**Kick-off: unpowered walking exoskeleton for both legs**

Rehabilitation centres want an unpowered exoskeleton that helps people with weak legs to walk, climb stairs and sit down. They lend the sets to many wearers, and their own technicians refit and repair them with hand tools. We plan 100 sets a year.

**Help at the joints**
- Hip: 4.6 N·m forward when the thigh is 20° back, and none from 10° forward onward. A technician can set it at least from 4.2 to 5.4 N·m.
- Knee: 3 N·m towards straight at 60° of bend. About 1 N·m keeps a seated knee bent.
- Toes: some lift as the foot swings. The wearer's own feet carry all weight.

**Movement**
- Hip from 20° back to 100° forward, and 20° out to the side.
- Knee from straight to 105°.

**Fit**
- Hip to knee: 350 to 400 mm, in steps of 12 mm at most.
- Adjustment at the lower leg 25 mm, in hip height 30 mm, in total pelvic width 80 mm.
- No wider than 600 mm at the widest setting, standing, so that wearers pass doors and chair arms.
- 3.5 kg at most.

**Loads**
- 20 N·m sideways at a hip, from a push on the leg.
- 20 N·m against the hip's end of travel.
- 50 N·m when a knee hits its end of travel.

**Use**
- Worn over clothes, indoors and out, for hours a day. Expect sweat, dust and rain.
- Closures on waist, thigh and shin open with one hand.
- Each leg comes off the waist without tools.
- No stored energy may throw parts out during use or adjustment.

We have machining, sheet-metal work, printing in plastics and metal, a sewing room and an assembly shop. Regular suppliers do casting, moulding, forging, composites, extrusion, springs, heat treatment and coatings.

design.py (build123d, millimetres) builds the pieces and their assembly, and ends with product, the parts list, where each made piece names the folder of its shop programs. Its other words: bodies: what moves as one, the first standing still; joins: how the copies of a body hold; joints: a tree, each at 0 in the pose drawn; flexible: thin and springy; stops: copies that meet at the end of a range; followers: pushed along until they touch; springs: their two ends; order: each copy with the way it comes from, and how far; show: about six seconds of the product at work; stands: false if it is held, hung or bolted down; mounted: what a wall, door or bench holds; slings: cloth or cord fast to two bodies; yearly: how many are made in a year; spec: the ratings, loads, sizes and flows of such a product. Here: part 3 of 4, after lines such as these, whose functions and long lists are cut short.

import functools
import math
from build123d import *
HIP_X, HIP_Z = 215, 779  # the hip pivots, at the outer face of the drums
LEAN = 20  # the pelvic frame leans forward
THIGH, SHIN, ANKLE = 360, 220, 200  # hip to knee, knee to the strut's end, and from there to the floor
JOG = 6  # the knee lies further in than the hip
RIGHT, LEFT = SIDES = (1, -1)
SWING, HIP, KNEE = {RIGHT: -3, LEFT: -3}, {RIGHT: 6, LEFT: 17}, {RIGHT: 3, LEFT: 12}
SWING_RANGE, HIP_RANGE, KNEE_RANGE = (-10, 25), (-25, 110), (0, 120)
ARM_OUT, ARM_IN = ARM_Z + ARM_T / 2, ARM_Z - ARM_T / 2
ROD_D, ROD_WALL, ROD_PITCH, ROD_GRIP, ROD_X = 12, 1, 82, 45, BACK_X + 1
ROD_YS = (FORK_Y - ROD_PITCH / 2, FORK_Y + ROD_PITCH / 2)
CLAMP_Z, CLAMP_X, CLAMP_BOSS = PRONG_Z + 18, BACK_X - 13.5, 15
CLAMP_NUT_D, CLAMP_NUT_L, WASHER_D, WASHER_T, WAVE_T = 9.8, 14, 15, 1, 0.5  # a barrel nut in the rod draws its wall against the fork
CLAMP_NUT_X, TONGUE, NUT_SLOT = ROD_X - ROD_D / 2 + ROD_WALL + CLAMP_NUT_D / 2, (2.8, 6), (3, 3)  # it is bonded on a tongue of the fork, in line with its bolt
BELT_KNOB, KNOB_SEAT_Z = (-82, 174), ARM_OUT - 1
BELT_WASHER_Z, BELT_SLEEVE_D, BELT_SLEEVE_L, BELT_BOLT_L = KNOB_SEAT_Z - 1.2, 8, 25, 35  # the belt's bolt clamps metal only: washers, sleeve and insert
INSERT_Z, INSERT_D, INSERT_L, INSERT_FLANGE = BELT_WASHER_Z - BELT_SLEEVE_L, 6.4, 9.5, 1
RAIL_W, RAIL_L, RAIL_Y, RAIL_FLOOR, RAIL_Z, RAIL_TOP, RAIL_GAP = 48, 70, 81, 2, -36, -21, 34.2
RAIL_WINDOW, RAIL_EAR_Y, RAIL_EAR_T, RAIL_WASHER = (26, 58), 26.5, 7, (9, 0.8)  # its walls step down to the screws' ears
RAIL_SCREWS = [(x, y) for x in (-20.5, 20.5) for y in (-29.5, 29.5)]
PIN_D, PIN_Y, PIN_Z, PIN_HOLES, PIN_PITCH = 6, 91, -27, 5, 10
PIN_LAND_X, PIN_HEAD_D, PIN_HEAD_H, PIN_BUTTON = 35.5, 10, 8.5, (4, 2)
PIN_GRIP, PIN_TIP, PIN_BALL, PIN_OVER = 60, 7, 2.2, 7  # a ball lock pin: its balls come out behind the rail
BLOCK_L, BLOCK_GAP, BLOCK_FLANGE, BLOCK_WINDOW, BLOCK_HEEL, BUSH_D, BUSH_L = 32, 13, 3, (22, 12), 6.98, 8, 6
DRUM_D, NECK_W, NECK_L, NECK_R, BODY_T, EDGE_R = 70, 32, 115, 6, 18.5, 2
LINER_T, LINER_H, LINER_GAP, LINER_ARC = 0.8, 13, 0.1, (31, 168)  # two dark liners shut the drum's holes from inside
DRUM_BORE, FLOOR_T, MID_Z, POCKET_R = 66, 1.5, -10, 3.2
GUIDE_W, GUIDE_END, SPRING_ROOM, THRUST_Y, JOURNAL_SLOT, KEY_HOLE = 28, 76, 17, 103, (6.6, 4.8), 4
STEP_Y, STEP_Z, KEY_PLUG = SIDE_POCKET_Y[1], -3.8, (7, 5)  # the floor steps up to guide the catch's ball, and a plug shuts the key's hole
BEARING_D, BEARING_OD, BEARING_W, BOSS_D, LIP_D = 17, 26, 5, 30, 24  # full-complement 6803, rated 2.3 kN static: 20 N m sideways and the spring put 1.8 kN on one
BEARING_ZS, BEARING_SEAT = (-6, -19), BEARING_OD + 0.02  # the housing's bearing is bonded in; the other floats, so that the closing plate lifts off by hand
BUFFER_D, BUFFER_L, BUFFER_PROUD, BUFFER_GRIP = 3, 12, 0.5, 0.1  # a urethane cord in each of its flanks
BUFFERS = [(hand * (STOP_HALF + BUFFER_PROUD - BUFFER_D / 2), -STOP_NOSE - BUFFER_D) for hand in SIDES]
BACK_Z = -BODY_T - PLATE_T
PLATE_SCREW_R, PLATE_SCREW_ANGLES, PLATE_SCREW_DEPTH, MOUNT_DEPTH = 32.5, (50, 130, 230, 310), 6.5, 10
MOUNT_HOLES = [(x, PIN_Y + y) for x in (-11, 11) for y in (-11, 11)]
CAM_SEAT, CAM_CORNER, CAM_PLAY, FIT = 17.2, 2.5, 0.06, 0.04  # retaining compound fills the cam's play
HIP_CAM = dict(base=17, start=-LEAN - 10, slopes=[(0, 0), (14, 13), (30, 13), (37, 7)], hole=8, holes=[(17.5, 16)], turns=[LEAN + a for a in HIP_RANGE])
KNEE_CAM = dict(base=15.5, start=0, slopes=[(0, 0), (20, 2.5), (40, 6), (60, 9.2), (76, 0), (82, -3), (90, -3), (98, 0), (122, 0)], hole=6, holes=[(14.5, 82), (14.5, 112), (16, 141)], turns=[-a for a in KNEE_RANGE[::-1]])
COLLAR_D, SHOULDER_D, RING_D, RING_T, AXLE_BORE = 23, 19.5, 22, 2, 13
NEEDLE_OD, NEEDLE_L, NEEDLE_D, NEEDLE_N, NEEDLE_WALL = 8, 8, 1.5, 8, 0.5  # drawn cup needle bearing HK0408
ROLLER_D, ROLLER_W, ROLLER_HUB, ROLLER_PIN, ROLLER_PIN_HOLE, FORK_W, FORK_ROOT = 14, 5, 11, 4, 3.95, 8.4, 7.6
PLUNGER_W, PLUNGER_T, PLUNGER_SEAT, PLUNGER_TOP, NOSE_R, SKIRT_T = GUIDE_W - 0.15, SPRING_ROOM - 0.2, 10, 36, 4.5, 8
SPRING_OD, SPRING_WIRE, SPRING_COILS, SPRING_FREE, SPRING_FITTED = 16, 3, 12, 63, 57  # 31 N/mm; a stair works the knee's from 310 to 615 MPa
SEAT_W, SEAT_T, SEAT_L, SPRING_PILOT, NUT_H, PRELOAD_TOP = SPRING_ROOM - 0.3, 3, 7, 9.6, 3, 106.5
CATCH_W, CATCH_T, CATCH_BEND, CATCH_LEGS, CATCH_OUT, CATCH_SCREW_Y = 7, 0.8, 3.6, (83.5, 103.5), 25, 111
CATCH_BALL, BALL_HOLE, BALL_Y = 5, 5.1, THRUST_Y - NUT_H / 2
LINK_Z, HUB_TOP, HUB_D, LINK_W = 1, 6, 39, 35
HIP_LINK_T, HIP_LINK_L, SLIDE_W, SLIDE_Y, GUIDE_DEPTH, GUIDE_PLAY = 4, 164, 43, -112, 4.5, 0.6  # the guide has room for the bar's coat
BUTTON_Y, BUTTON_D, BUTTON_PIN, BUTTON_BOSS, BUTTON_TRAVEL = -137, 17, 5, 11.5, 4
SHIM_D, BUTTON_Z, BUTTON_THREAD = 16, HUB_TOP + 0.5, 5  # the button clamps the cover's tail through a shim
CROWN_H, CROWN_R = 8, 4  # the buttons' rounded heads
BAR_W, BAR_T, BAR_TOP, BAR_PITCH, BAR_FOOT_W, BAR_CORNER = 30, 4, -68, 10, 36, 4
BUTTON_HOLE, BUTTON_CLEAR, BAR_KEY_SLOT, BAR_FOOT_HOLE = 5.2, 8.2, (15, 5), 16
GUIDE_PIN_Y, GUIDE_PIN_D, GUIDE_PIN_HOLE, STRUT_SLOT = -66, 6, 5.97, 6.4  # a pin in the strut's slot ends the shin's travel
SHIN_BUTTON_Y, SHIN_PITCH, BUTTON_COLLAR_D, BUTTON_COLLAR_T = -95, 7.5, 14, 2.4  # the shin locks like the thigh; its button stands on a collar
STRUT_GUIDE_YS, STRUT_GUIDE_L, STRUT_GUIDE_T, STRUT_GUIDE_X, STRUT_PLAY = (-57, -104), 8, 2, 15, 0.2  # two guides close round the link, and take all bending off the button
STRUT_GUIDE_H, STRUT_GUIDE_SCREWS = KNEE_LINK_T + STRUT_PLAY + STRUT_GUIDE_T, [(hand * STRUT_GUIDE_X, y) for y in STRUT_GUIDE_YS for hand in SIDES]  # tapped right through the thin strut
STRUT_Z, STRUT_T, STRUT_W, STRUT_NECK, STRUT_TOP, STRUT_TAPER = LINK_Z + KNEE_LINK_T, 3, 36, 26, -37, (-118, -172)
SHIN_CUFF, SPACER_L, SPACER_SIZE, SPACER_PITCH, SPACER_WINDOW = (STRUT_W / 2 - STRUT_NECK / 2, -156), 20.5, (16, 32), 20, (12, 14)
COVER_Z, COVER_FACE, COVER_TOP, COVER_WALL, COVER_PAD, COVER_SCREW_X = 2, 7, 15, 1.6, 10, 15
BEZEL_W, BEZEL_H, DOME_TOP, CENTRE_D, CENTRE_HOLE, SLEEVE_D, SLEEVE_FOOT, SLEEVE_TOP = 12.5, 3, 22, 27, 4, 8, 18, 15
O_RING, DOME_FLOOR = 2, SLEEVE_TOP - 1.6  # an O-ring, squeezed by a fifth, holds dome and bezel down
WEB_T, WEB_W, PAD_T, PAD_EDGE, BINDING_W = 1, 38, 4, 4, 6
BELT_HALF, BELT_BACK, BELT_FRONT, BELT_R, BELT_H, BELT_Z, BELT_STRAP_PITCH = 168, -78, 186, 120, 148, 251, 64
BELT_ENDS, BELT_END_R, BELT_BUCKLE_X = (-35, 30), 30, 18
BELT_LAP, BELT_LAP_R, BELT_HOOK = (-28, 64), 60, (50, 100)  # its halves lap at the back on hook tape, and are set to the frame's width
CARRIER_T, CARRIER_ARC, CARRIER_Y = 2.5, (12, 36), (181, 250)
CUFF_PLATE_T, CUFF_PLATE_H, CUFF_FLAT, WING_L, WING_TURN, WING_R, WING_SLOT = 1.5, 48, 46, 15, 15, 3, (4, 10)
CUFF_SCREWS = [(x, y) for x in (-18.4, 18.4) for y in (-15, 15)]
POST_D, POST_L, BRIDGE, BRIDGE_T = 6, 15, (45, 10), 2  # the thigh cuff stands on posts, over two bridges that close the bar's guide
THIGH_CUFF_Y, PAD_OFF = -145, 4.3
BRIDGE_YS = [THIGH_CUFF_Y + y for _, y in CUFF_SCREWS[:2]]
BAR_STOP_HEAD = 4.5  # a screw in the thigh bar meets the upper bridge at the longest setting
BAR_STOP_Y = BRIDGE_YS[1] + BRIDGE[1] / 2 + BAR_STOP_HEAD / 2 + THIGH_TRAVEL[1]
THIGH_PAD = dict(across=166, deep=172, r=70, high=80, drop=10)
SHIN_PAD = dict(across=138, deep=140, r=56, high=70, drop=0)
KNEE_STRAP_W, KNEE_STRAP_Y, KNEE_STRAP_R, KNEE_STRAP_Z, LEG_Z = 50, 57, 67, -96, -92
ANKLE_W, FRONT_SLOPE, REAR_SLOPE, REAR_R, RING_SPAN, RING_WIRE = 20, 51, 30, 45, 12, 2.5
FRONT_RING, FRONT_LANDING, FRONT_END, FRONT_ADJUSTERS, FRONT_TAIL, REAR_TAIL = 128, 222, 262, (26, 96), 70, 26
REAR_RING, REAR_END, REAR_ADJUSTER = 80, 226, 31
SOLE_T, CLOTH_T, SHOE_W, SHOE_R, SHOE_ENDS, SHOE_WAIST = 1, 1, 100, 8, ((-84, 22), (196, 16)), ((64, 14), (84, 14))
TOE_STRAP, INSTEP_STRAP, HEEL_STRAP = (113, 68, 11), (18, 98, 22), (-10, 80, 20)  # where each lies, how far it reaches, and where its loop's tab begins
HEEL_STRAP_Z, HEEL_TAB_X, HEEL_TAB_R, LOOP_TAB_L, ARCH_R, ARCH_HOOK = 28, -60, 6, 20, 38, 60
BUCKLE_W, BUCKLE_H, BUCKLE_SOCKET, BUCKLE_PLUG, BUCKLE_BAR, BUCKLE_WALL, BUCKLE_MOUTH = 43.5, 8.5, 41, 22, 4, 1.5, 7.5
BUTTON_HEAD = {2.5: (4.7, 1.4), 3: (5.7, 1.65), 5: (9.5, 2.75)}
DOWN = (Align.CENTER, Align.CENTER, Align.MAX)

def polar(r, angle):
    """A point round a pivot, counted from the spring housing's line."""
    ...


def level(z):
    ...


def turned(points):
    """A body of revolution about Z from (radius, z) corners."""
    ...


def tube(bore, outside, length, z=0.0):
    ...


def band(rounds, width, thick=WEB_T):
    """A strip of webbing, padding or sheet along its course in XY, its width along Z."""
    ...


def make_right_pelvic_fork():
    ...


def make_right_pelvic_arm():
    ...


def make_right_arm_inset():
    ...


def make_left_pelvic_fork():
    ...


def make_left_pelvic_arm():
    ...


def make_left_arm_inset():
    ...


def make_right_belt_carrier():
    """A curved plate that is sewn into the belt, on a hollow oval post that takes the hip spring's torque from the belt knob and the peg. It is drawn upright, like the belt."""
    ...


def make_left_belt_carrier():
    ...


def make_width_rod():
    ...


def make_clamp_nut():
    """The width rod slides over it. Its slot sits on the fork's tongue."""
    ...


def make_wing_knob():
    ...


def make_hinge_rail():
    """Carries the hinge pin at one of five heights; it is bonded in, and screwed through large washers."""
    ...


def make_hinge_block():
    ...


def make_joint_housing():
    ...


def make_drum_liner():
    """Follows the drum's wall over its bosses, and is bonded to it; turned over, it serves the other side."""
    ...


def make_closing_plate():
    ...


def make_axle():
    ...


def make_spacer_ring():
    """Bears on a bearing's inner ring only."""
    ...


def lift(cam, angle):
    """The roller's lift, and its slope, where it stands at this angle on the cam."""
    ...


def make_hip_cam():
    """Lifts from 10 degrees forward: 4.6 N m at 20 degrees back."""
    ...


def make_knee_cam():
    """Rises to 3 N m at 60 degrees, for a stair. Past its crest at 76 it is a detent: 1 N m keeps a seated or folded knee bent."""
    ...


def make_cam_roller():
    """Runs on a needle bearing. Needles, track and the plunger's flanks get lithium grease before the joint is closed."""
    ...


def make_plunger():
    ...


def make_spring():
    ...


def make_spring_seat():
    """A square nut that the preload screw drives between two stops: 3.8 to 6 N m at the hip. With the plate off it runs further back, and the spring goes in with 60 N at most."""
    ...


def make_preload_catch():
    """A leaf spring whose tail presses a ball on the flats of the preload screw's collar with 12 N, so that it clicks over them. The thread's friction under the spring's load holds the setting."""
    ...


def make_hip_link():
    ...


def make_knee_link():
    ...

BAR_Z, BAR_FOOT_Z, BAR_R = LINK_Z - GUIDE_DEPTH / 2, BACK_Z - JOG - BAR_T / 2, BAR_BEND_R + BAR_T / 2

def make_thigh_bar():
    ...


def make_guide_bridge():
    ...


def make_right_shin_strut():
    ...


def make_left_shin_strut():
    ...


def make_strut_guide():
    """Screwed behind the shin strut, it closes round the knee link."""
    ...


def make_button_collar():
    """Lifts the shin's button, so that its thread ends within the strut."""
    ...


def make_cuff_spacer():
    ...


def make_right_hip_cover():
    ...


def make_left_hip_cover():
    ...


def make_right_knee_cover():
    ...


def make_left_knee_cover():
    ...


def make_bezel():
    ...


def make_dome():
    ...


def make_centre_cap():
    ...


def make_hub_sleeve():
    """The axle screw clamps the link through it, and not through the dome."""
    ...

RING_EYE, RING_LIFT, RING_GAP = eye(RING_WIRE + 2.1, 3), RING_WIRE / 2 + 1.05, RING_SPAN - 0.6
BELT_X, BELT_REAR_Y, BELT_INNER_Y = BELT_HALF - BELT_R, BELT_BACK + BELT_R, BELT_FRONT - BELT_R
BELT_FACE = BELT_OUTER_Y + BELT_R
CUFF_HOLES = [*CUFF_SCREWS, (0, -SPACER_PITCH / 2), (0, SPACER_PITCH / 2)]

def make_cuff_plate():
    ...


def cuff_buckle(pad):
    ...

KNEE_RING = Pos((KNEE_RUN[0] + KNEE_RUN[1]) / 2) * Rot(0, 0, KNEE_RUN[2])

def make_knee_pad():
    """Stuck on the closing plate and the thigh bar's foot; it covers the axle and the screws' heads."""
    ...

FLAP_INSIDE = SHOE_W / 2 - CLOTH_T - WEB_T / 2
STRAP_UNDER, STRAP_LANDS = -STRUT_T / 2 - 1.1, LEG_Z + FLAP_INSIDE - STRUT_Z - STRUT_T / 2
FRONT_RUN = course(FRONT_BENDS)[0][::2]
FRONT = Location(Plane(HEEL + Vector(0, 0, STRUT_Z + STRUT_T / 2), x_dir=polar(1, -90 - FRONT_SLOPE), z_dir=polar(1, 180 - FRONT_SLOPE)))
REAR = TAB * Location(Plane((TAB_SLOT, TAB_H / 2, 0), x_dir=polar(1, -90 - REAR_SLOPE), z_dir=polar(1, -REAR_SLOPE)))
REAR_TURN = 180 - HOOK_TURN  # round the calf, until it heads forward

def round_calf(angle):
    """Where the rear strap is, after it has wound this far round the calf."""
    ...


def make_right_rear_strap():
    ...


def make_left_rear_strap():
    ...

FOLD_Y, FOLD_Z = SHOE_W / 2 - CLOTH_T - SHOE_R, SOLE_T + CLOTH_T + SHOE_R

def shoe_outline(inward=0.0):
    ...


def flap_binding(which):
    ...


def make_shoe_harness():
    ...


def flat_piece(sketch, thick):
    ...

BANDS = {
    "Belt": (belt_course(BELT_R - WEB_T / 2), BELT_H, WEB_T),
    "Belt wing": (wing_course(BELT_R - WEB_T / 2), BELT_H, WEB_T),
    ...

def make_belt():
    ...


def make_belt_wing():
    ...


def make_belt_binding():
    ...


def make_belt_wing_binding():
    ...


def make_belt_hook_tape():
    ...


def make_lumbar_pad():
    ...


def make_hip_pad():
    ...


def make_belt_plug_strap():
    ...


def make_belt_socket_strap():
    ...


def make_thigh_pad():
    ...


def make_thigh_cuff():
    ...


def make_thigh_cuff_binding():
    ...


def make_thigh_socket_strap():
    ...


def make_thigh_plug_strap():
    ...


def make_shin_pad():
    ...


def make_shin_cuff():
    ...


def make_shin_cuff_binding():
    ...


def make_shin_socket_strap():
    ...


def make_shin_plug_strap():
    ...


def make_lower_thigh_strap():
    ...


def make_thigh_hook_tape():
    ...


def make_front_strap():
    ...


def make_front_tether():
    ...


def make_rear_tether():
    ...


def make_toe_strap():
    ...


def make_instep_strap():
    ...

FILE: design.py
def make_heel_strap():
    return band(*BANDS["Heel strap"])


def make_harness_hook_tape():
    return band(*BANDS["Harness hook tape"])


def make_loop_tab():
    return band(*BANDS["Loop tab"])


def make_heel_tab():
    return band(*BANDS["Heel tab"])


def make_harness_sole():
    return flat_piece(shoe_outline(1), SOLE_T)


def make_heel_flap_binding():
    return flat_piece(flap_binding("heel"), WEB_T)


def make_toe_flap_binding():
    return flat_piece(flap_binding("toe"), WEB_T)


# ======== Bought parts

def hexagon(flats, length, bore=0.0):
    with BuildPart() as prism:
        with BuildSketch():
            RegularPolygon(flats / 2, 6, major_radius=False)
            if bore:
                Circle(bore / 2, mode=Mode.SUBTRACT)
        extrude(amount=length)
    return prism.part


def button_screw(d, length):
    """ISO 7380."""
    across, high = BUTTON_HEAD[d]
    with BuildPart() as screw:
        add(turned([(0, -length), (0.38 * d, -length), (d / 2, 0.12 * d - length), (d / 2, 0), (across / 2, 0), (across / 2, 0.15 * high), (0.42 * across, 0.55 * high), (0.23 * across, high), (0, high)]))
        add(Pos(0, 0, 0.3 * high) * hexagon(0.62 * d, high), mode=Mode.SUBTRACT)
    return screw.part


def set_screw(d, length):
    """ISO 4026."""
    with BuildPart() as screw:
        add(turned([(0, -length), (0.38 * d, -length), (d / 2, 0.12 * d - length), (d / 2, 0), (0, 0)]))
        add(Pos(0, 0, -0.6 * d) * hexagon(d / 2, d), mode=Mode.SUBTRACT)
    return screw.part


def hex_bolt(length):
    """ISO 4017 M5."""
    with BuildPart() as bolt:
        add(turned([(0, -length), (1.9, -length), (2.5, 0.6 - length), (2.5, 0), (0, 0)]))
        add(hexagon(8, 3.5))
    return bolt.part


def dowel(d, length):
    return turned([(0, 0), (0.4 * d, 0), (d / 2, 0.1 * d), (d / 2, length - 0.1 * d), (0.4 * d, length), (0, length)])


def make_bearing_inner_ring():
    return tube(BEARING_D, 19.9, BEARING_W)


def make_bearing_outer_ring():
    return tube(20.1, BEARING_OD, BEARING_W)


def make_needle_cup():
    with BuildPart() as cup:
        Cylinder(NEEDLE_OD / 2, NEEDLE_L)
        fillet(cup.edges().filter_by(GeomType.CIRCLE), 0.8 * NEEDLE_WALL)
        Cylinder(NEEDLE_OD / 2 - NEEDLE_WALL, NEEDLE_L - 2 * NEEDLE_WALL, mode=Mode.SUBTRACT)
        Cylinder(ROLLER_PIN / 2 + 0.2 * NEEDLE_D, NEEDLE_L, mode=Mode.SUBTRACT)
    return cup.part


def make_needle_cage():
    middle, room = (ROLLER_PIN + NEEDLE_D) / 2, NEEDLE_L - 2 * NEEDLE_WALL
    with BuildPart() as needles:
        Cylinder(middle + 0.25 * NEEDLE_D, room - 0.2)
        Cylinder(middle - 0.2 * NEEDLE_D, room, mode=Mode.SUBTRACT)
        with PolarLocations(middle, NEEDLE_N):
            Cylinder(NEEDLE_D / 2 - 0.01, room - 0.4 * NEEDLE_D - 0.6)
    return needles.part


def make_stop_buffer():
    return turned([(0, 0), (BUFFER_D / 2, 0), (BUFFER_D / 2, BUFFER_L), (0, BUFFER_L)])


def make_hinge_pin():
    r, head, tip = (PIN_D - FIT) / 2, PIN_HEAD_D / 2, -PIN_GRIP - PIN_TIP
    with BuildPart() as pin:
        add(turned([(0, tip), (r - 0.9, tip), (r, tip + 0.9), (r, 0), (head - 0.5, 0), (head - 0.5, 1), (3.5, 1), (3.5, 3), (head, 4.5), (head, PIN_HEAD_H - 0.8), (head - 0.8, PIN_HEAD_H), (0, PIN_HEAD_H)]))
        with Locations((0, 0, PIN_HEAD_H)):
            Cylinder(PIN_BUTTON[0] / 2 + 0.05, 2 * PIN_BUTTON[1], align=DOWN, mode=Mode.SUBTRACT)
        with Locations((0, 0, PIN_HEAD_H - 1)):
            Cylinder(PIN_BUTTON[0] / 2 + 0.55, 2 * PIN_BUTTON[1] - 1, align=DOWN, mode=Mode.SUBTRACT)
        with Locations(*[(hand * (PIN_OVER - PIN_BALL) / 2, 0, -PIN_GRIP - PIN_BALL / 2) for hand in SIDES]):
            Sphere(PIN_BALL / 2)
    return pin.part


def make_hinge_pin_button():
    with BuildPart() as button:
        with Locations((0, 0, PIN_HEAD_H)):
            Cylinder(PIN_BUTTON[0] / 2, 2 * PIN_BUTTON[1])
        with Locations((0, 0, PIN_HEAD_H - 1)):
            Cylinder(PIN_BUTTON[0] / 2 + 0.5, PIN_BUTTON[1] - 1, align=DOWN)
        fillet(button.edges().sort_by(Axis.Z)[-1], 0.6)
    return button.part


def make_hinge_bush():
    return turned([(PIN_D / 2, 1 - BUSH_L), (BUSH_D / 2 - 0.3, 1 - BUSH_L), (BUSH_D / 2, 1.5 - BUSH_L), (BUSH_D / 2, 0), (6, 0), (6, 1), (PIN_D / 2, 1)])


def make_button_body():
    with BuildPart() as body:
        add(tube(BUTTON_PIN + 0.06, 8, 8 + BUTTON_THREAD, -BUTTON_THREAD))
        add(hexagon(9.5, 2.5, BUTTON_PIN + 0.06))
    return body.part


def make_button_plunger():
    r, rim, tip, neck = BUTTON_PIN / 2, BUTTON_D / 2, -BUTTON_THREAD - BUTTON_TRAVEL, 8
    with BuildPart() as plunger:
        add(turned([(0, tip), (r - 0.4, tip), (r, tip + 0.4), (r, neck), (rim - 0.8, neck), (rim, neck + 0.8), (rim, neck + CROWN_H), (0, neck + CROWN_H)]))
        fillet(plunger.edges().group_by(Axis.Z)[-1], CROWN_R)
    return plunger.part


def make_buckle_socket():
    """A side-release buckle for 38 mm webbing; the strap runs along x."""
    deep = BUCKLE_SOCKET - 2.6 * BUCKLE_BAR
    bay = deep - BUCKLE_MOUTH
    with BuildPart() as socket:
        with BuildSketch():
            RectangleRounded(BUCKLE_SOCKET, BUCKLE_W, 4, align=(Align.MAX, Align.CENTER))
            with Locations(*[(-BUCKLE_MOUTH - 0.45 * bay, side * BUCKLE_W * 0.62) for side in SIDES]):
                Ellipse(0.42 * bay, 0.27 * BUCKLE_W, mode=Mode.SUBTRACT)
        extrude(amount=BUCKLE_H)
        with BuildSketch(Plane.XZ):
            Polygon((0, 0), (0, BUCKLE_H), (-0.7 * deep, BUCKLE_H), (-BUCKLE_SOCKET, 0.72 * BUCKLE_H), (-BUCKLE_SOCKET, 0.28 * BUCKLE_H), (-0.7 * deep, 0), align=None)
        extrude(amount=BUCKLE_W, both=True, mode=Mode.INTERSECT)
        with Locations((-deep / 2, 0, BUCKLE_H / 2)):
            Box(deep, 0.84 * BUCKLE_W, BUCKLE_H - 2 * BUCKLE_WALL, mode=Mode.SUBTRACT)
        with Locations((-BUCKLE_MOUTH - 0.43 * bay, 0, BUCKLE_H / 2)):
            Box(0.86 * bay, BUCKLE_W + 1, BUCKLE_H - 2 * BUCKLE_WALL, mode=Mode.SUBTRACT)
        with Locations((1.5 * BUCKLE_BAR - BUCKLE_SOCKET, 0)):
            Box(BUCKLE_BAR, WEB_W + 1, 3 * BUCKLE_H, mode=Mode.SUBTRACT)
    return socket.part


def make_buckle_plug():
    tip, arm, shoulder = BUCKLE_SOCKET - 2.6 * BUCKLE_BAR - 1, 0.42 * BUCKLE_W - 0.2, -BUCKLE_MOUTH - 0.2
    with BuildPart() as plug:
        with BuildSketch(level(BUCKLE_WALL + 0.2)):
            Polygon((1, arm - 4), (1, arm), (shoulder, arm), (shoulder, BUCKLE_W / 2), (-0.6 * tip, 0.46 * BUCKLE_W), (-tip, 0.24 * BUCKLE_W), (-tip, 0.17 * BUCKLE_W), (-0.6 * tip, arm - 4), align=None)
            mirror(about=Plane.XZ)
            with Locations((1 - 0.42 * tip, 0)):
                Rectangle(0.84 * tip, 0.12 * BUCKLE_W)
        extrude(amount=BUCKLE_H - 2 * BUCKLE_WALL - 0.4, dir=(0, 0, 1))
        with BuildSketch(Plane.XZ):
            Polygon((0.1, 0), (0.2 * BUCKLE_PLUG, 0), (BUCKLE_PLUG, 0.3 * BUCKLE_H), (BUCKLE_PLUG, 0.7 * BUCKLE_H), (0.2 * BUCKLE_PLUG, BUCKLE_H), (0.1, BUCKLE_H), align=None)
        extrude(amount=BUCKLE_W / 2, both=True)
        fillet(plug.edges().group_by(Axis.X)[-1].filter_by(Axis.Z), 4)
        with Locations(*[(BUCKLE_PLUG - k * BUCKLE_BAR, 0) for k in (1.5, 3.5)]):
            Box(BUCKLE_BAR, WEB_W + 1, 3 * BUCKLE_H, mode=Mode.SUBTRACT)
    return plug.part


def strap_ring(width):
    """A rectangular ring of wire; the strap runs along x, its width along z."""
    with BuildPart() as ring:
        with BuildSketch(Plane.XZ):
            RectangleRounded(RING_SPAN + RING_WIRE, width + 2 + 2 * RING_WIRE, 1 + RING_WIRE)
            RectangleRounded(RING_SPAN - RING_WIRE, width + 2, 1, mode=Mode.SUBTRACT)
        extrude(amount=RING_WIRE / 2, both=True)
        fillet(ring.faces().filter_by(Axis.Y).edges(), 0.45 * RING_WIRE)
    return ring.part


def make_strap_adjuster():
    """A three-bar slide for 20 mm webbing: two layers pass over its middle bar and under the outer ones."""
    with BuildPart() as slide:
        with BuildSketch(Plane.XZ.offset(2)):
            RectangleRounded(19, ANKLE_W + 6, 2)
        extrude(amount=-5.2)
        with Locations((0, -WEB_T / 2)):
            Box(20, 2 * WEB_T + 0.2, ANKLE_W + 1, align=(Align.CENTER, Align.MIN, Align.CENTER), mode=Mode.SUBTRACT)
            Box(14, 5, ANKLE_W + 1, align=(Align.CENTER, Align.MIN, Align.CENTER), mode=Mode.SUBTRACT)
            with GridLocations(13, 0, 2, 1):
                Box(10, 2, ANKLE_W + 1, align=(Align.CENTER, Align.MAX, Align.CENTER), mode=Mode.SUBTRACT)
    return slide.part


def make_small_screw():
    return button_screw(2.5, 6)


def make_short_screw():
    return button_screw(3, 8)


def make_guide_screw():
    return button_screw(3, 10)


def make_mount_screw():
    return button_screw(3, 12)


def make_spacer_screw():
    return button_screw(3, 25)


def make_axle_screw():
    return button_screw(5, 20)

def make_bar_stop_screw():
    """ISO 4762 M2.5."""
    with BuildPart() as screw:
        add(turned([(0, -BAR_T), (0.95, -BAR_T), (1.25, 0.3 - BAR_T), (1.25, 0), (BAR_STOP_HEAD / 2, 0), (BAR_STOP_HEAD / 2, 2.5), (0, 2.5)]))
        add(Pos(0, 0, 1.2) * hexagon(2, 2), mode=Mode.SUBTRACT)
    return screw.part


def make_preload_screw():
    return set_screw(6, 25)


def make_preload_collar():
    return hexagon(10, NUT_H, 6)


def make_clamp_bolt():
    return hex_bolt(20)


def make_belt_bolt():
    return hex_bolt(BELT_BOLT_L)


def make_belt_sleeve():
    return tube(5.3, BELT_SLEEVE_D, BELT_SLEEVE_L)


def make_catch_ball():
    with BuildPart() as ball:
        Sphere(CATCH_BALL / 2)
    return ball.part


def make_key_plug():
    r, head, length = KEY_HOLE / 2 + 0.1, KEY_PLUG[0] / 2, KEY_PLUG[1]
    return turned([(0, -length), (r - 0.5, -length), (r, 1 - length), (r, 0), (head, 0), (head - 0.5, 1), (0, 1)])


def make_roller_pin():
    return dowel(ROLLER_PIN, 16)


def make_guide_pin():
    return dowel(GUIDE_PIN_D, 8)


def make_large_washer():
    return tube(5.3, WASHER_D, WASHER_T)


def make_wave_washer():
    return tube(5.3, 10, WAVE_T)


def make_rail_washer():
    return tube(3.2, *RAIL_WASHER)


def make_cuff_post():
    return tube(3.2, POST_D, POST_L)


def make_dome_ring():
    with BuildPart() as ring:
        Torus((SLEEVE_D + O_RING) / 2, O_RING / 2)
    return ring.part


def make_button_shim():
    return tube(BUTTON_CLEAR, SHIM_D, BUTTON_Z - HUB_TOP)


def make_large_insert():
    r, flange = INSERT_D / 2, BELT_SLEEVE_D / 2
    return turned([(2.5, -INSERT_L), (r, -INSERT_L), (r, -INSERT_FLANGE), (flange, -INSERT_FLANGE), (flange, 0), (2.5, 0)])


def make_ankle_ring():
    return strap_ring(ANKLE_W)


def make_thigh_ring():
    return strap_ring(KNEE_STRAP_W)


# ======== Where everything lies

def pivot(at, turn):
    return Pos(at) * turn * Pos(-Vector(at))


def facing(at, z_dir, x_dir=None):
    return Location(Plane(at, x_dir=x_dir, z_dir=z_dir))


UPRIGHT = {s: facing((s * HIP_X, 0, HIP_Z), (s, 0, 0), (0, s, 0)) for s in SIDES}
PELVIS = {s: UPRIGHT[s] * Rot(0, 0, -s * LEAN) for s in SIDES}
HIP_CASE = {s: PELVIS[s] * pivot((0, PIN_Y, PIN_Z), Rot(-SWING[s], 0, 0)) for s in SIDES}
THIGHS = {s: HIP_CASE[s] * Rot(0, 0, s * (LEAN + HIP[s])) for s in SIDES}
KNEE_CASE = {s: THIGHS[s] * Pos(0, -THIGH, -JOG) for s in SIDES}
SHINS = {s: KNEE_CASE[s] * Rot(0, 0, -s * KNEE[s]) for s in SIDES}
LIFTS = [lift(HIP_CAM, -LEAN - HIP[s])[0] for s in SIDES] + [lift(KNEE_CAM, KNEE[s])[0] for s in SIDES]
CASES = [frame[s] for frame in (HIP_CASE, KNEE_CASE) for s in SIDES]
CAMS = [HIP_CAM, HIP_CAM, KNEE_CAM, KNEE_CAM]
ROLLERS = [case * Pos(0, cam["base"] + ROLLER_D / 2 + high, MID_Z) for case, cam, high in zip(CASES, CAMS, LIFTS)]
INWARD, ALONG = Rot(180, 0, 0), Rot(-90, 0, 0)  # turn a screw's head to the wearer, or up the link


def handed(side, place, flat="X"):
    """A place on the right side, carried over to the left; flat names the axis along which the piece is its own mirror image."""
    if side == RIGHT:
        return place
    plane, flip = Plane(place), lambda v: Vector(-v.X, v.Y, v.Z)
    return facing(flip(plane.origin), flip(plane.z_dir) * (-1 if flat == "Z" else 1), flip(plane.x_dir) * (-1 if flat == "X" else 1))


def both(frame, *places, flat="X"):
    return [frame[s] * handed(s, place, flat) for s in SIDES for place in places or [Location()]]


def in_cases(*places):
    return both(HIP_CASE, *places) + both(KNEE_CASE, *places)


def on_links(*places):
    return both(THIGHS, *places) + both(SHINS, *places)


def on_covers(place):
    return both(THIGHS, place) + both(SHINS, Rot(0, 0, 180) * place)


def copies(make, places):
    piece = make()
    return [place * piece for place in places]


BRIDGE_Z = LINK_Z - GUIDE_DEPTH - BRIDGE_T
THIGH_CUFF = facing((0, THIGH_CUFF_Y, BRIDGE_Z - POST_L), (0, 1, 0), (1, 0, 0))
SHIN_PLATE = facing((*SHIN_CUFF, STRUT_Z - SPACER_L), (0, 1, 0), (1, 0, 0))
KNEE_BAND = facing((0, KNEE_STRAP_Y, 0), (0, 1, 0), (1, 0, 0))
SHOE = facing((0, -SHIN - ANKLE, LEG_Z), (0, 1, 0), (1, 0, 0))
FRONT_FRAME = FRONT * Pos(FRONT_RUN[0]) * Rot(0, 0, FRONT_RUN[1])
BELT = Pos(0, 0, HIP_Z + BELT_Z)
BELT_ROWS = [BELT * Pos(0, 0, k * BELT_STRAP_PITCH / 2) for k in (1, -1)]
CLAMP_SEATS = [facing((CLAMP_X, y, CLAMP_Z), (-1, 0, 0), (0, 1, 0)) for y in ROD_YS]
KNOB_SEATS = [*CLAMP_SEATS, Pos(*BELT_KNOB, BELT_WASHER_Z)]
KNOBS = [seat * Pos(0, 0, WASHER_T + WAVE_T) for seat in KNOB_SEATS]
SHIN_BUTTON = Pos(0, SHIN_BUTTON_Y, STRUT_Z + STRUT_T + BUTTON_COLLAR_T)
BUTTONS = both(THIGHS, Pos(0, BUTTON_Y, BUTTON_Z)) + both(SHINS, SHIN_BUTTON)
RAIL_SEATS = [Pos(x, RAIL_Y + y, ARM_IN + 2) * INWARD for x, y in RAIL_SCREWS]
HINGE_PIN = facing((PIN_LAND_X, PIN_Y, PIN_Z), (1, 0, 0), (0, 1, 0))
BELT_EDGES = [BELT * Pos(0, 0, k * (BELT_H - BINDING_W) / 2) for k in (1, -1)]
FOOT_STRAPS = [TOE_STRAP, INSTEP_STRAP, HEEL_STRAP]
ARCHES = [*[SHOE * Pos(x, 0) * Plane.YZ.location for x, _, _ in FOOT_STRAPS[:2]], SHOE * Pos(HEEL_STRAP[0], 0, HEEL_STRAP_Z) * Rot(0, 0, 90)]
LOOP_TABS = [frame * Pos(-FLAP_INSIDE, tab) * Rot(0, 0, 90) for frame, (_, _, tab) in zip(ARCHES, FOOT_STRAPS)]
PAD_BINDINGS = {name: [Pos(0, 0, k * (pad["high"] - BINDING_W) / 2 - pad["drop"]) for k in (1, -1)] for name, pad in (("thigh", THIGH_PAD), ("shin", SHIN_PAD))}
BUCKLES = ([row * facing((BELT_BUCKLE_X, BELT_FACE + 0.1, 0), (0, 1, 0), (1, 0, 0)) for row in BELT_ROWS]
           + both(THIGHS, THIGH_CUFF * facing(cuff_buckle(THIGH_PAD), (1, 0, 0), (0, 1, 0)), flat="Y")
           + both(SHINS, SHIN_PLATE * facing(cuff_buckle(SHIN_PAD), (1, 0, 0), (0, 1, 0)), flat="Y"))
FLAP_BINDINGS = [SHOE * Pos(0, side * (SHOE_W + WEB_T) / 2, FOLD_Z) * Rot(90, 0, 0) for side in SIDES]

if __name__ == "__main__":
    assembly = Compound(children=[
        *copies(make_width_rod, [PELVIS[RIGHT] * Pos(ROD_X, y, -HIP_X) for y in ROD_YS]),  # Width rod
        PELVIS[RIGHT] * make_right_pelvic_fork(),  # Right pelvic fork-1
        PELVIS[LEFT] * make_left_pelvic_fork(),  # Left pelvic fork-1
        PELVIS[RIGHT] * make_right_pelvic_arm(),  # Right pelvic arm-1
        PELVIS[LEFT] * make_left_pelvic_arm(),  # Left pelvic arm-1
        PELVIS[RIGHT] * make_right_arm_inset(),  # Right arm inset-1
        PELVIS[LEFT] * make_left_arm_inset(),  # Left arm inset-1
        UPRIGHT[RIGHT] * make_right_belt_carrier(),  # Right belt carrier-1
        UPRIGHT[LEFT] * make_left_belt_carrier(),  # Left belt carrier-1
        *copies(make_wing_knob, both(PELVIS, *KNOBS)),  # Wing knob
        *copies(make_clamp_bolt, both(PELVIS, *KNOBS[:2])),  # Clamp bolt
        *copies(make_belt_bolt, both(PELVIS, KNOBS[2])),  # Belt bolt
        *copies(make_wave_washer, both(PELVIS, *[seat * Pos(0, 0, WASHER_T) for seat in KNOB_SEATS])),  # Wave washer
        *copies(make_large_washer, both(PELVIS, *KNOB_SEATS)),  # Clamp washer
        *copies(make_clamp_nut, both(PELVIS, *[Pos(CLAMP_NUT_X, y, CLAMP_Z) for y in ROD_YS])),  # Clamp nut
        *copies(make_belt_sleeve, both(PELVIS, Pos(*BELT_KNOB, INSERT_Z))),  # Belt sleeve
        *copies(make_large_insert, both(PELVIS, Pos(*BELT_KNOB, INSERT_Z))),  # Large insert
        *copies(make_rail_washer, both(PELVIS, *RAIL_SEATS)),  # Rail washer
        *copies(make_short_screw, both(PELVIS, *[seat * Pos(0, 0, RAIL_WASHER[1]) for seat in RAIL_SEATS])),  # Arm screw
        *copies(make_hinge_rail, both(PELVIS, Pos(0, RAIL_Y), flat="Y")),  # Hinge rail
        *copies(make_hinge_pin, both(PELVIS, HINGE_PIN)),  # Hinge pin
        *copies(make_hinge_pin_button, both(PELVIS, HINGE_PIN)),  # Hinge pin button
        *copies(make_hinge_block, both(HIP_CASE, Pos(0, PIN_Y, PIN_Z))),  # Hinge block
        *copies(make_hinge_bush, both(HIP_CASE, *[facing((k * NECK_W / 2, PIN_Y, PIN_Z), (k, 0, 0)) for k in (1, -1)])),  # Hinge bush
        *copies(make_joint_housing, CASES),  # Joint housing
        *copies(make_drum_liner, [case * Pos(0, 0, -FLOOR_T - LINER_H / 2) * Rot(0, turn, 0) for case in CASES for turn in (0, 180)]),  # Drum liner
        *copies(make_closing_plate, CASES),  # Closing plate
        *copies(make_small_screw, in_cases(*[Pos(polar(PLATE_SCREW_R, a)) * Pos(0, 0, BACK_Z) * INWARD for a in PLATE_SCREW_ANGLES], Pos(0, CATCH_SCREW_Y, CATCH_T))),  # Housing screw
        *copies(make_mount_screw, [p for frame, t in ((HIP_CASE, BLOCK_FLANGE), (KNEE_CASE, BAR_T)) for p in both(frame, *[Pos(x, y, BACK_Z - t) * INWARD for x, y in MOUNT_HOLES])]),  # Mount screw
        *copies(make_bearing_outer_ring, in_cases(*[Pos(0, 0, z) for z in BEARING_ZS])),  # Bearing outer ring
        *copies(make_bearing_inner_ring, on_links(*[Pos(0, 0, z) for z in BEARING_ZS])),  # Bearing inner ring
        *copies(make_axle, on_links()),  # Axle
        *copies(make_spacer_ring, on_links(Pos(0, 0, LINK_Z - RING_T), Pos(0, 0, BEARING_ZS[1] + BEARING_W))),  # Spacer ring
        *copies(make_hip_cam, both(THIGHS, Pos(0, 0, MID_Z), flat="Z")),  # Hip cam
        *copies(make_knee_cam, both(SHINS, Pos(0, 0, MID_Z), flat="Z")),  # Knee cam
        *copies(make_stop_buffer, in_cases(*[Pos(x, y, 0.5 - BODY_T) for x, y in BUFFERS])),  # Stop buffer
        *copies(make_cam_roller, ROLLERS),  # Cam roller
        *copies(make_needle_cup, ROLLERS),  # Needle cup
        *copies(make_needle_cage, ROLLERS),  # Needle cage
        *copies(make_roller_pin, [p * Pos(0, 0, -8) for p in ROLLERS]),  # Roller pin
        *copies(make_plunger, ROLLERS),  # Plunger
        *copies(make_spring, [p * Pos(0, PLUNGER_SEAT) * ALONG for p in ROLLERS]),  # Spring
        *copies(make_spring_seat, [p * Pos(0, PLUNGER_SEAT + SPRING_FITTED) * ALONG for p in ROLLERS]),  # Spring seat
        *copies(make_preload_screw, in_cases(Pos(0, PRELOAD_TOP, MID_Z) * ALONG)),  # Preload screw
        *copies(make_preload_collar, in_cases(Pos(0, THRUST_Y - NUT_H, MID_Z) * ALONG)),  # Preload collar
        *copies(make_preload_catch, [case * Plane.YZ.location for case in CASES]),  # Preload catch
        *copies(make_catch_ball, in_cases(Pos(0, BALL_Y, -CATCH_BALL / 2))),  # Catch ball
        *copies(make_key_plug, in_cases(Pos(0, NECK_L, MID_Z) * ALONG)),  # Key plug
        *copies(make_hip_link, both(THIGHS)),  # Hip link
        *copies(make_knee_link, both(SHINS)),  # Knee link
        THIGHS[RIGHT] * make_right_hip_cover(),  # Right hip cover-1
        THIGHS[LEFT] * make_left_hip_cover(),  # Left hip cover-1
        SHINS[RIGHT] * make_right_knee_cover(),  # Right knee cover-1
        SHINS[LEFT] * make_left_knee_cover(),  # Left knee cover-1
        *copies(make_short_screw, on_links(*[Pos(k * COVER_SCREW_X, 0, COVER_PAD) for k in (1, -1)])),  # Cover screw
        *copies(make_hub_sleeve, on_links(Pos(0, 0, HUB_TOP))),  # Hub sleeve
        *copies(make_bezel, on_covers(Location())),  # Bezel
        *copies(make_dome, on_covers(Location())),  # Dome
        *copies(make_dome_ring, on_links(Pos(0, 0, (DOME_FLOOR + SLEEVE_TOP) / 2))),  # Dome ring
        *copies(make_large_washer, on_links(Pos(0, 0, SLEEVE_TOP))),  # Dome washer
        *copies(make_axle_screw, on_links(Pos(0, 0, SLEEVE_TOP + 1))),  # Axle screw with thread lock
        *copies(make_centre_cap, on_links(Pos(0, 0, DOME_TOP - 2.5) * Rot(0, 0, 90))),  # Centre cap
        *copies(make_button_shim, both(THIGHS, Pos(0, BUTTON_Y, HUB_TOP))),  # Button shim
        *copies(make_button_body, BUTTONS),  # Button body
        *copies(make_button_plunger, BUTTONS),  # Button plunger
        *copies(make_thigh_bar, both(THIGHS)),  # Thigh bar
        *copies(make_bar_stop_screw, both(THIGHS, Pos(0, BAR_STOP_Y, BAR_Z - BAR_T / 2) * INWARD)),  # Bar stop screw
        *copies(make_guide_bridge, both(THIGHS, *[Pos(0, y, BRIDGE_Z) for y in BRIDGE_YS])),  # Guide bridge
        *copies(make_cuff_post, both(THIGHS, *[Pos(x, THIGH_CUFF_Y + y, BRIDGE_Z - POST_L) for x, y in CUFF_SCREWS])),  # Cuff post
        SHINS[RIGHT] * make_right_shin_strut(),  # Right shin strut-1
        SHINS[LEFT] * make_left_shin_strut(),  # Left shin strut-1
        *copies(make_guide_pin, both(SHINS, Pos(0, GUIDE_PIN_Y, STRUT_Z + STRUT_T - 8))),  # Guide pin
        *copies(make_strut_guide, both(SHINS, *[Pos(0, y, STRUT_Z) for y in STRUT_GUIDE_YS])),  # Strut guide
        *copies(make_guide_screw, both(SHINS, *[Pos(x, y, STRUT_Z - STRUT_GUIDE_H) * INWARD for x, y in STRUT_GUIDE_SCREWS])),  # Guide screw
        *copies(make_button_collar, both(SHINS, Pos(0, SHIN_BUTTON_Y, STRUT_Z + STRUT_T))),  # Button collar
        *copies(make_cuff_spacer, both(SHINS, Pos(*SHIN_CUFF, STRUT_Z - SPACER_L))),  # Cuff spacer
        *copies(make_cuff_plate, both(THIGHS, THIGH_CUFF) + both(SHINS, SHIN_PLATE)),  # Cuff plate
        *copies(make_spacer_screw, both(THIGHS, *[THIGH_CUFF * Pos(x, CUFF_PLATE_T, y) * ALONG for x, y in CUFF_SCREWS])),  # Cuff screw
        *copies(make_spacer_screw, both(SHINS, *[SHIN_PLATE * Pos(x, CUFF_PLATE_T, y) * ALONG for x, y in CUFF_HOLES[-2:]])),  # Spacer screw
        BELT * make_belt(),  # Belt-1
        BELT * make_belt_wing(),  # Belt wing-1
        *copies(make_belt_binding, BELT_EDGES),  # Belt binding
        *copies(make_belt_wing_binding, BELT_EDGES),  # Belt wing binding
        BELT * facing((BELT_X - BELT_HOOK[0] / 2, BELT_BACK - WEB_T / 2, 0), (0, 1, 0), (1, 0, 0)) * make_belt_hook_tape(),  # Belt hook tape-1
        BELT * make_lumbar_pad(),  # Lumbar pad-1
        *copies(make_hip_pad, [handed(s, Pos(0, 0, HIP_Z + sum(CARRIER_Y) / 2), "Z") for s in SIDES]),  # Hip pad
        *copies(make_belt_plug_strap, BELT_ROWS),  # Belt plug strap
        *copies(make_belt_socket_strap, BELT_ROWS),  # Belt socket strap
        *copies(make_buckle_socket, BUCKLES),  # Buckle socket
        *copies(make_buckle_plug, BUCKLES),  # Buckle plug
        *copies(make_thigh_pad, both(THIGHS, THIGH_CUFF * Pos(0, 0, -THIGH_PAD["drop"]), flat="Z")),  # Thigh pad
        *copies(make_thigh_cuff, both(THIGHS, THIGH_CUFF * Pos(0, 0, -THIGH_PAD["drop"]), flat="Z")),  # Thigh cuff
        *copies(make_thigh_cuff_binding, both(THIGHS, *[THIGH_CUFF * p for p in PAD_BINDINGS["thigh"]], flat="Z")),  # Thigh cuff binding
        *copies(make_thigh_socket_strap, both(THIGHS, THIGH_CUFF, flat="Z")),  # Thigh socket strap
        *copies(make_thigh_plug_strap, both(THIGHS, THIGH_CUFF, flat="Z")),  # Thigh plug strap
        *copies(make_lower_thigh_strap, both(KNEE_CASE, KNEE_BAND, flat="Z")),  # Lower thigh strap
        *copies(make_thigh_hook_tape, both(KNEE_CASE, KNEE_BAND, flat="Z")),  # Thigh hook tape
        *copies(make_thigh_ring, both(KNEE_CASE, KNEE_BAND * KNEE_RING * Pos(0, -RING_LIFT), flat="Z")),  # Thigh ring
        *copies(make_knee_pad, both(KNEE_CASE)),  # Knee pad
        *copies(make_shin_pad, both(SHINS, SHIN_PLATE, flat="Z")),  # Shin pad
        *copies(make_shin_cuff, both(SHINS, SHIN_PLATE, flat="Z")),  # Shin cuff
        *copies(make_shin_cuff_binding, both(SHINS, *[SHIN_PLATE * p for p in PAD_BINDINGS["shin"]], flat="Z")),  # Shin cuff binding
        *copies(make_shin_socket_strap, both(SHINS, SHIN_PLATE, flat="Z")),  # Shin socket strap
        *copies(make_shin_plug_strap, both(SHINS, SHIN_PLATE, flat="Z")),  # Shin plug strap
        *copies(make_front_strap, both(SHINS, FRONT, flat="Z")),  # Front strap
        SHINS[RIGHT] * make_right_rear_strap(),  # Right rear strap-1
        SHINS[LEFT] * make_left_rear_strap(),  # Left rear strap-1
        *copies(make_strap_adjuster, both(SHINS, *[FRONT_FRAME * Pos(x, 0) for x in FRONT_ADJUSTERS], REAR * Pos(REAR_ADJUSTER, STRAP_UNDER))),  # Strap adjuster
        *copies(make_ankle_ring, both(SHINS, FRONT_FRAME * Pos(FRONT_RING + RING_GAP / 2, RING_LIFT), round_calf(REAR_TURN) * Pos(REAR_RING + RING_GAP / 2, RING_LIFT))),  # Ankle ring
        *copies(make_front_tether, both(SHINS, FRONT, flat="Z")),  # Front tether
        *copies(make_rear_tether, both(SHINS, round_calf(REAR_TURN), flat="Z")),  # Rear tether
        *copies(make_shoe_harness, both(SHINS, SHOE, flat="Y")),  # Shoe harness
        *copies(make_harness_sole, both(SHINS, SHOE * Pos(0, 0, SOLE_T / 2), flat="Y")),  # Harness sole
        *copies(make_heel_flap_binding, both(SHINS, *FLAP_BINDINGS, flat="Z")),  # Heel flap binding
        *copies(make_toe_flap_binding, both(SHINS, *FLAP_BINDINGS, flat="Z")),  # Toe flap binding
        *copies(make_toe_strap, both(SHINS, ARCHES[0], flat="Z")),  # Toe strap
        *copies(make_instep_strap, both(SHINS, ARCHES[1], flat="Z")),  # Instep strap
        *copies(make_heel_strap, both(SHINS, ARCHES[2], flat="Z")),  # Heel strap
        *copies(make_harness_hook_tape, both(SHINS, *[frame * Pos(FLAP_INSIDE - ARCH_R, height - ARCH_R) for frame, (_, height, _) in zip(ARCHES, FOOT_STRAPS)], flat="Z")),  # Harness hook tape
        *copies(make_loop_tab, both(SHINS, *LOOP_TABS, flat="Z")),  # Loop tab
        *copies(make_ankle_ring, both(SHINS, *[tab * Pos(LOOP_TAB_L + RING_GAP / 2, -RING_LIFT) for tab in LOOP_TABS])),  # Harness loop
        *copies(make_heel_tab, both(SHINS, SHOE * Plane.XZ.location, flat="Z")),  # Heel tab
    ])


# ======== The product

def of(name, k, each=1, *which):
    """The copies of a piece that belong to the k-th side or joint."""
    return [f"{name}-{k * each + i + 1}" for i in which or range(each)]


def one(name, k):
    return f"{name}-{k + 1}"


def way(frame, *local):
    return list((frame * Pos(*local)).position - frame.position)


def spot(frame, *local):
    return list((frame * Pos(*local)).position)


def put(names, frame, local, travel=40):
    return {"put": [names] if isinstance(names, str) else names, "from": way(frame, *local), "travel": travel}


def threaded(*names):
    return [{"put": [name], "in_place": "threaded"} for name in names]


def tapped(d, pitch, start, end, male=False):
    return {"male": male, "d": d, "pitch": pitch, "from": list(start), "to": list(end)}


IN, OUT, UPWARD, DOWNWARD = (0, 0, -1), (0, 0, 1), (0, 1, 0), (0, -1, 0)
AXLE_SCREW = "Axle screw with thread lock"
bodies, joints, joins, stops, followers, springs, order = {"back": ["Width rod-1"], "upper rod": ["Width rod-2"]}, [], [], [], [], [], []


def hinge(name, on, moves, frame, axis, limits, pose, **more):
    joints.append({"name": name, "type": "hinge", "on": on, "moves": moves, "at": spot(frame, 0, 0, 0), "axis": way(frame, *axis), "range": [a - pose for a in limits], **more})


def slide(name, on, moves, frame, axis, limits, **more):
    joints.append({"name": name, "type": "slide", "on": on, "moves": moves, "at": spot(frame, 0, 0, 0), "axis": way(frame, *axis), "range": list(limits), **more})


def spring_joint(k, name, case_body, link_body, side, cam, link, cover):
    """Bodies, joints and steps of one of the four modules."""
    case, hip = CASES[k], k < 2
    housing, plate, axle, plunger, roller, spring = (one(n, k) for n in ("Joint housing", "Closing plate", "Axle", "Plunger", "Cam roller", "Spring"))
    outer, inner, rings, buffers = of("Bearing outer ring", k, 2), of("Bearing inner ring", k, 2), of("Spacer ring", k, 2), of("Stop buffer", k, 2)
    needles, liners = [one("Needle cup", k), one("Needle cage", k)], of("Drum liner", k, 2)
    bodies[case_body] = [housing, plate, *liners, *outer, *buffers, *of("Housing screw", k, 5), *of("Mount screw", k, 4),
                         *[one(n, k) for n in ("Spring seat", "Preload screw", "Preload collar", "Preload catch", "Catch ball", "Key plug")]]
    bodies[link_body] = [axle, cam, link, cover, *inner, *rings, *of("Cover screw", k, 2), *[one(n, k) for n in ("Hub sleeve", "Bezel", "Dome", "Dome ring", "Dome washer", AXLE_SCREW, "Centre cap")]]
    bodies[f"{name} plunger"], bodies[f"{name} roller"] = [plunger, one("Roller pin", k), spring], [roller, *needles]
    limits, pose = (HIP_RANGE, HIP[side]) if hip else (KNEE_RANGE, KNEE[side])
    hinge(name, case_body, link_body, case, (0, 0, side if hip else -side), limits, pose, holds_by="load")  # the wearer's leg moves it and holds its angle
    top = max(lift(CAMS[k], -turn)[0] for turn in range(CAMS[k]["turns"][0], CAMS[k]["turns"][1] + 1))
    slide(f"{name} lift", case_body, f"{name} plunger", ROLLERS[k], UPWARD, (-LIFTS[k], top - LIFTS[k]))
    joints.append({"name": f"{name} roller", "type": "hinge", "on": f"{name} plunger", "moves": f"{name} roller", "at": spot(ROLLERS[k], 0, 0, 0), "axis": way(case, *OUT)})
    followers.append({"joint": f"{name} lift", "between": [roller, cam], "toward": -1})
    springs.append({"copy": spring, "from": [f"{name} plunger", spot(ROLLERS[k], 0, PLUNGER_SEAT, 0)], "to": [case_body, spot(ROLLERS[k], 0, PLUNGER_SEAT + SPRING_FITTED, 0)]})
    stops.extend({"joint": name, "at": a - pose, "between": [cam, housing]} for a in limits)
    # "glue" is retaining compound at the bearing and the cam, and strong thread lock at the collar. Floor and closing plate keep the roller's pin in
    joins.extend([[outer[0], housing, "glue"], *[[ring, axle, "press"] for ring in inner], [cam, axle, "glue"], [link, axle, "press"], *[[cord, housing, "press"] for cord in buffers],
                  [needles[0], roller, "press"], [one("Roller pin", k), plunger, "press"], [one("Preload collar", k), one("Preload screw", k), "glue"], [one("Centre cap", k), one("Dome", k), "glue"],
                  [one("Key plug", k), housing, "press"], *[[liner, housing, "glue"] for liner in liners]])
    follower = [{"put": [plunger]}, {"group": f"{name} roller", "steps": [{"put": [roller]}, put(needles, case, IN)]}, put(f"@{name} roller", case, DOWNWARD), put(one("Roller pin", k), case, IN)]
    pack = [{"put": [one("Preload screw", k)]}, put(one("Preload collar", k), case, UPWARD), put(one("Spring seat", k), case, DOWNWARD), put(spring, case, DOWNWARD),
            {"group": f"{name} plunger", "steps": follower}, put(f"@{name} plunger", case, DOWNWARD)]
    return [{"put": [housing]}, put(liners, case, IN), put(buffers, case, IN), put([outer[0], inner[0]], case, IN), put(axle, case, IN), put(cam, case, IN), put(rings[1], case, IN), put([outer[1], inner[1]], case, IN),
            {"group": f"{name} spring", "steps": pack}, put(f"@{name} spring", case, IN), put(plate, case, IN), put(of("Housing screw", k, 5, 0, 1, 2, 3), case, IN),
            put(one("Catch ball", k), case, OUT), put(one("Preload catch", k), case, OUT), put(of("Housing screw", k, 5, 4), case, OUT), put(rings[0], case, OUT), put(link, case, OUT),
            put(one("Key plug", k), case, UPWARD)]


def cover_steps(k, cover):
    return [put(names, CASES[k], OUT) for names in (cover, of("Cover screw", k, 2), *[one(n, k) for n in ("Hub sleeve", "Bezel", "Dome", "Dome ring", "Dome washer", AXLE_SCREW, "Centre cap")])]


def buckle_step(k):
    return put([one("Buckle socket", k), one("Buckle plug", k)], BUCKLES[k], OUT)

def cuff(limb, k, buckle, plate, frame):
    """A padded cuff: its copies and its steps."""
    shell, pad, socket_strap, plug_strap = (one(f"{limb} {n}", k) for n in ("cuff", "pad", "socket strap", "plug strap"))
    bindings, socket, plug = of(f"{limb} cuff binding", k, 2), one("Buckle socket", buckle), one("Buckle plug", buckle)
    # "tie": a strap's end is looped round its bar and sewn down, but at the buckle's plug it is drawn through to length. The plug's strap is sewn to the cuff at the back only
    joins.extend([[pad, shell, "glue"], *[[name, shell, "sew"] for name in (*bindings, socket_strap, plug_strap)],
                  [socket_strap, plate, "tie"], [plug_strap, plate, "tie"], [socket_strap, socket, "tie"], [plug_strap, plug, "tie"]])
    sewn = [{"put": [shell]}, put(pad, frame, UPWARD, 90), put(bindings[0], frame, UPWARD), put(bindings[1], frame, DOWNWARD)]
    steps = [{"group": f"{limb} cuff {k + 1}", "steps": sewn}, put(f"@{limb} cuff {k + 1}", frame, IN), buckle_step(buckle), *threaded(socket_strap, plug_strap)]
    return [shell, pad, *bindings, socket_strap, plug_strap, socket, plug], steps


order += [{"put": of("Width rod", 0, 2)}]
belt_bindings, wing_bindings = of("Belt binding", 0, 2), of("Belt wing binding", 0, 2)
wing_steps = [{"put": ["Belt wing-1"]}, put(wing_bindings[0], BELT, OUT), put(wing_bindings[1], BELT, IN), put("Belt hook tape-1", BELT, (0, 1, 0))]
belt_steps, soft_steps = [{"put": ["Belt-1"]}, put(belt_bindings[0], BELT, OUT), put(belt_bindings[1], BELT, IN), put("Lumbar pad-1", BELT, (0, 1, 0)),
                          {"group": "belt wing", "steps": wing_steps}, put("@belt wing", BELT, (-1, 0, 0), 120)], []
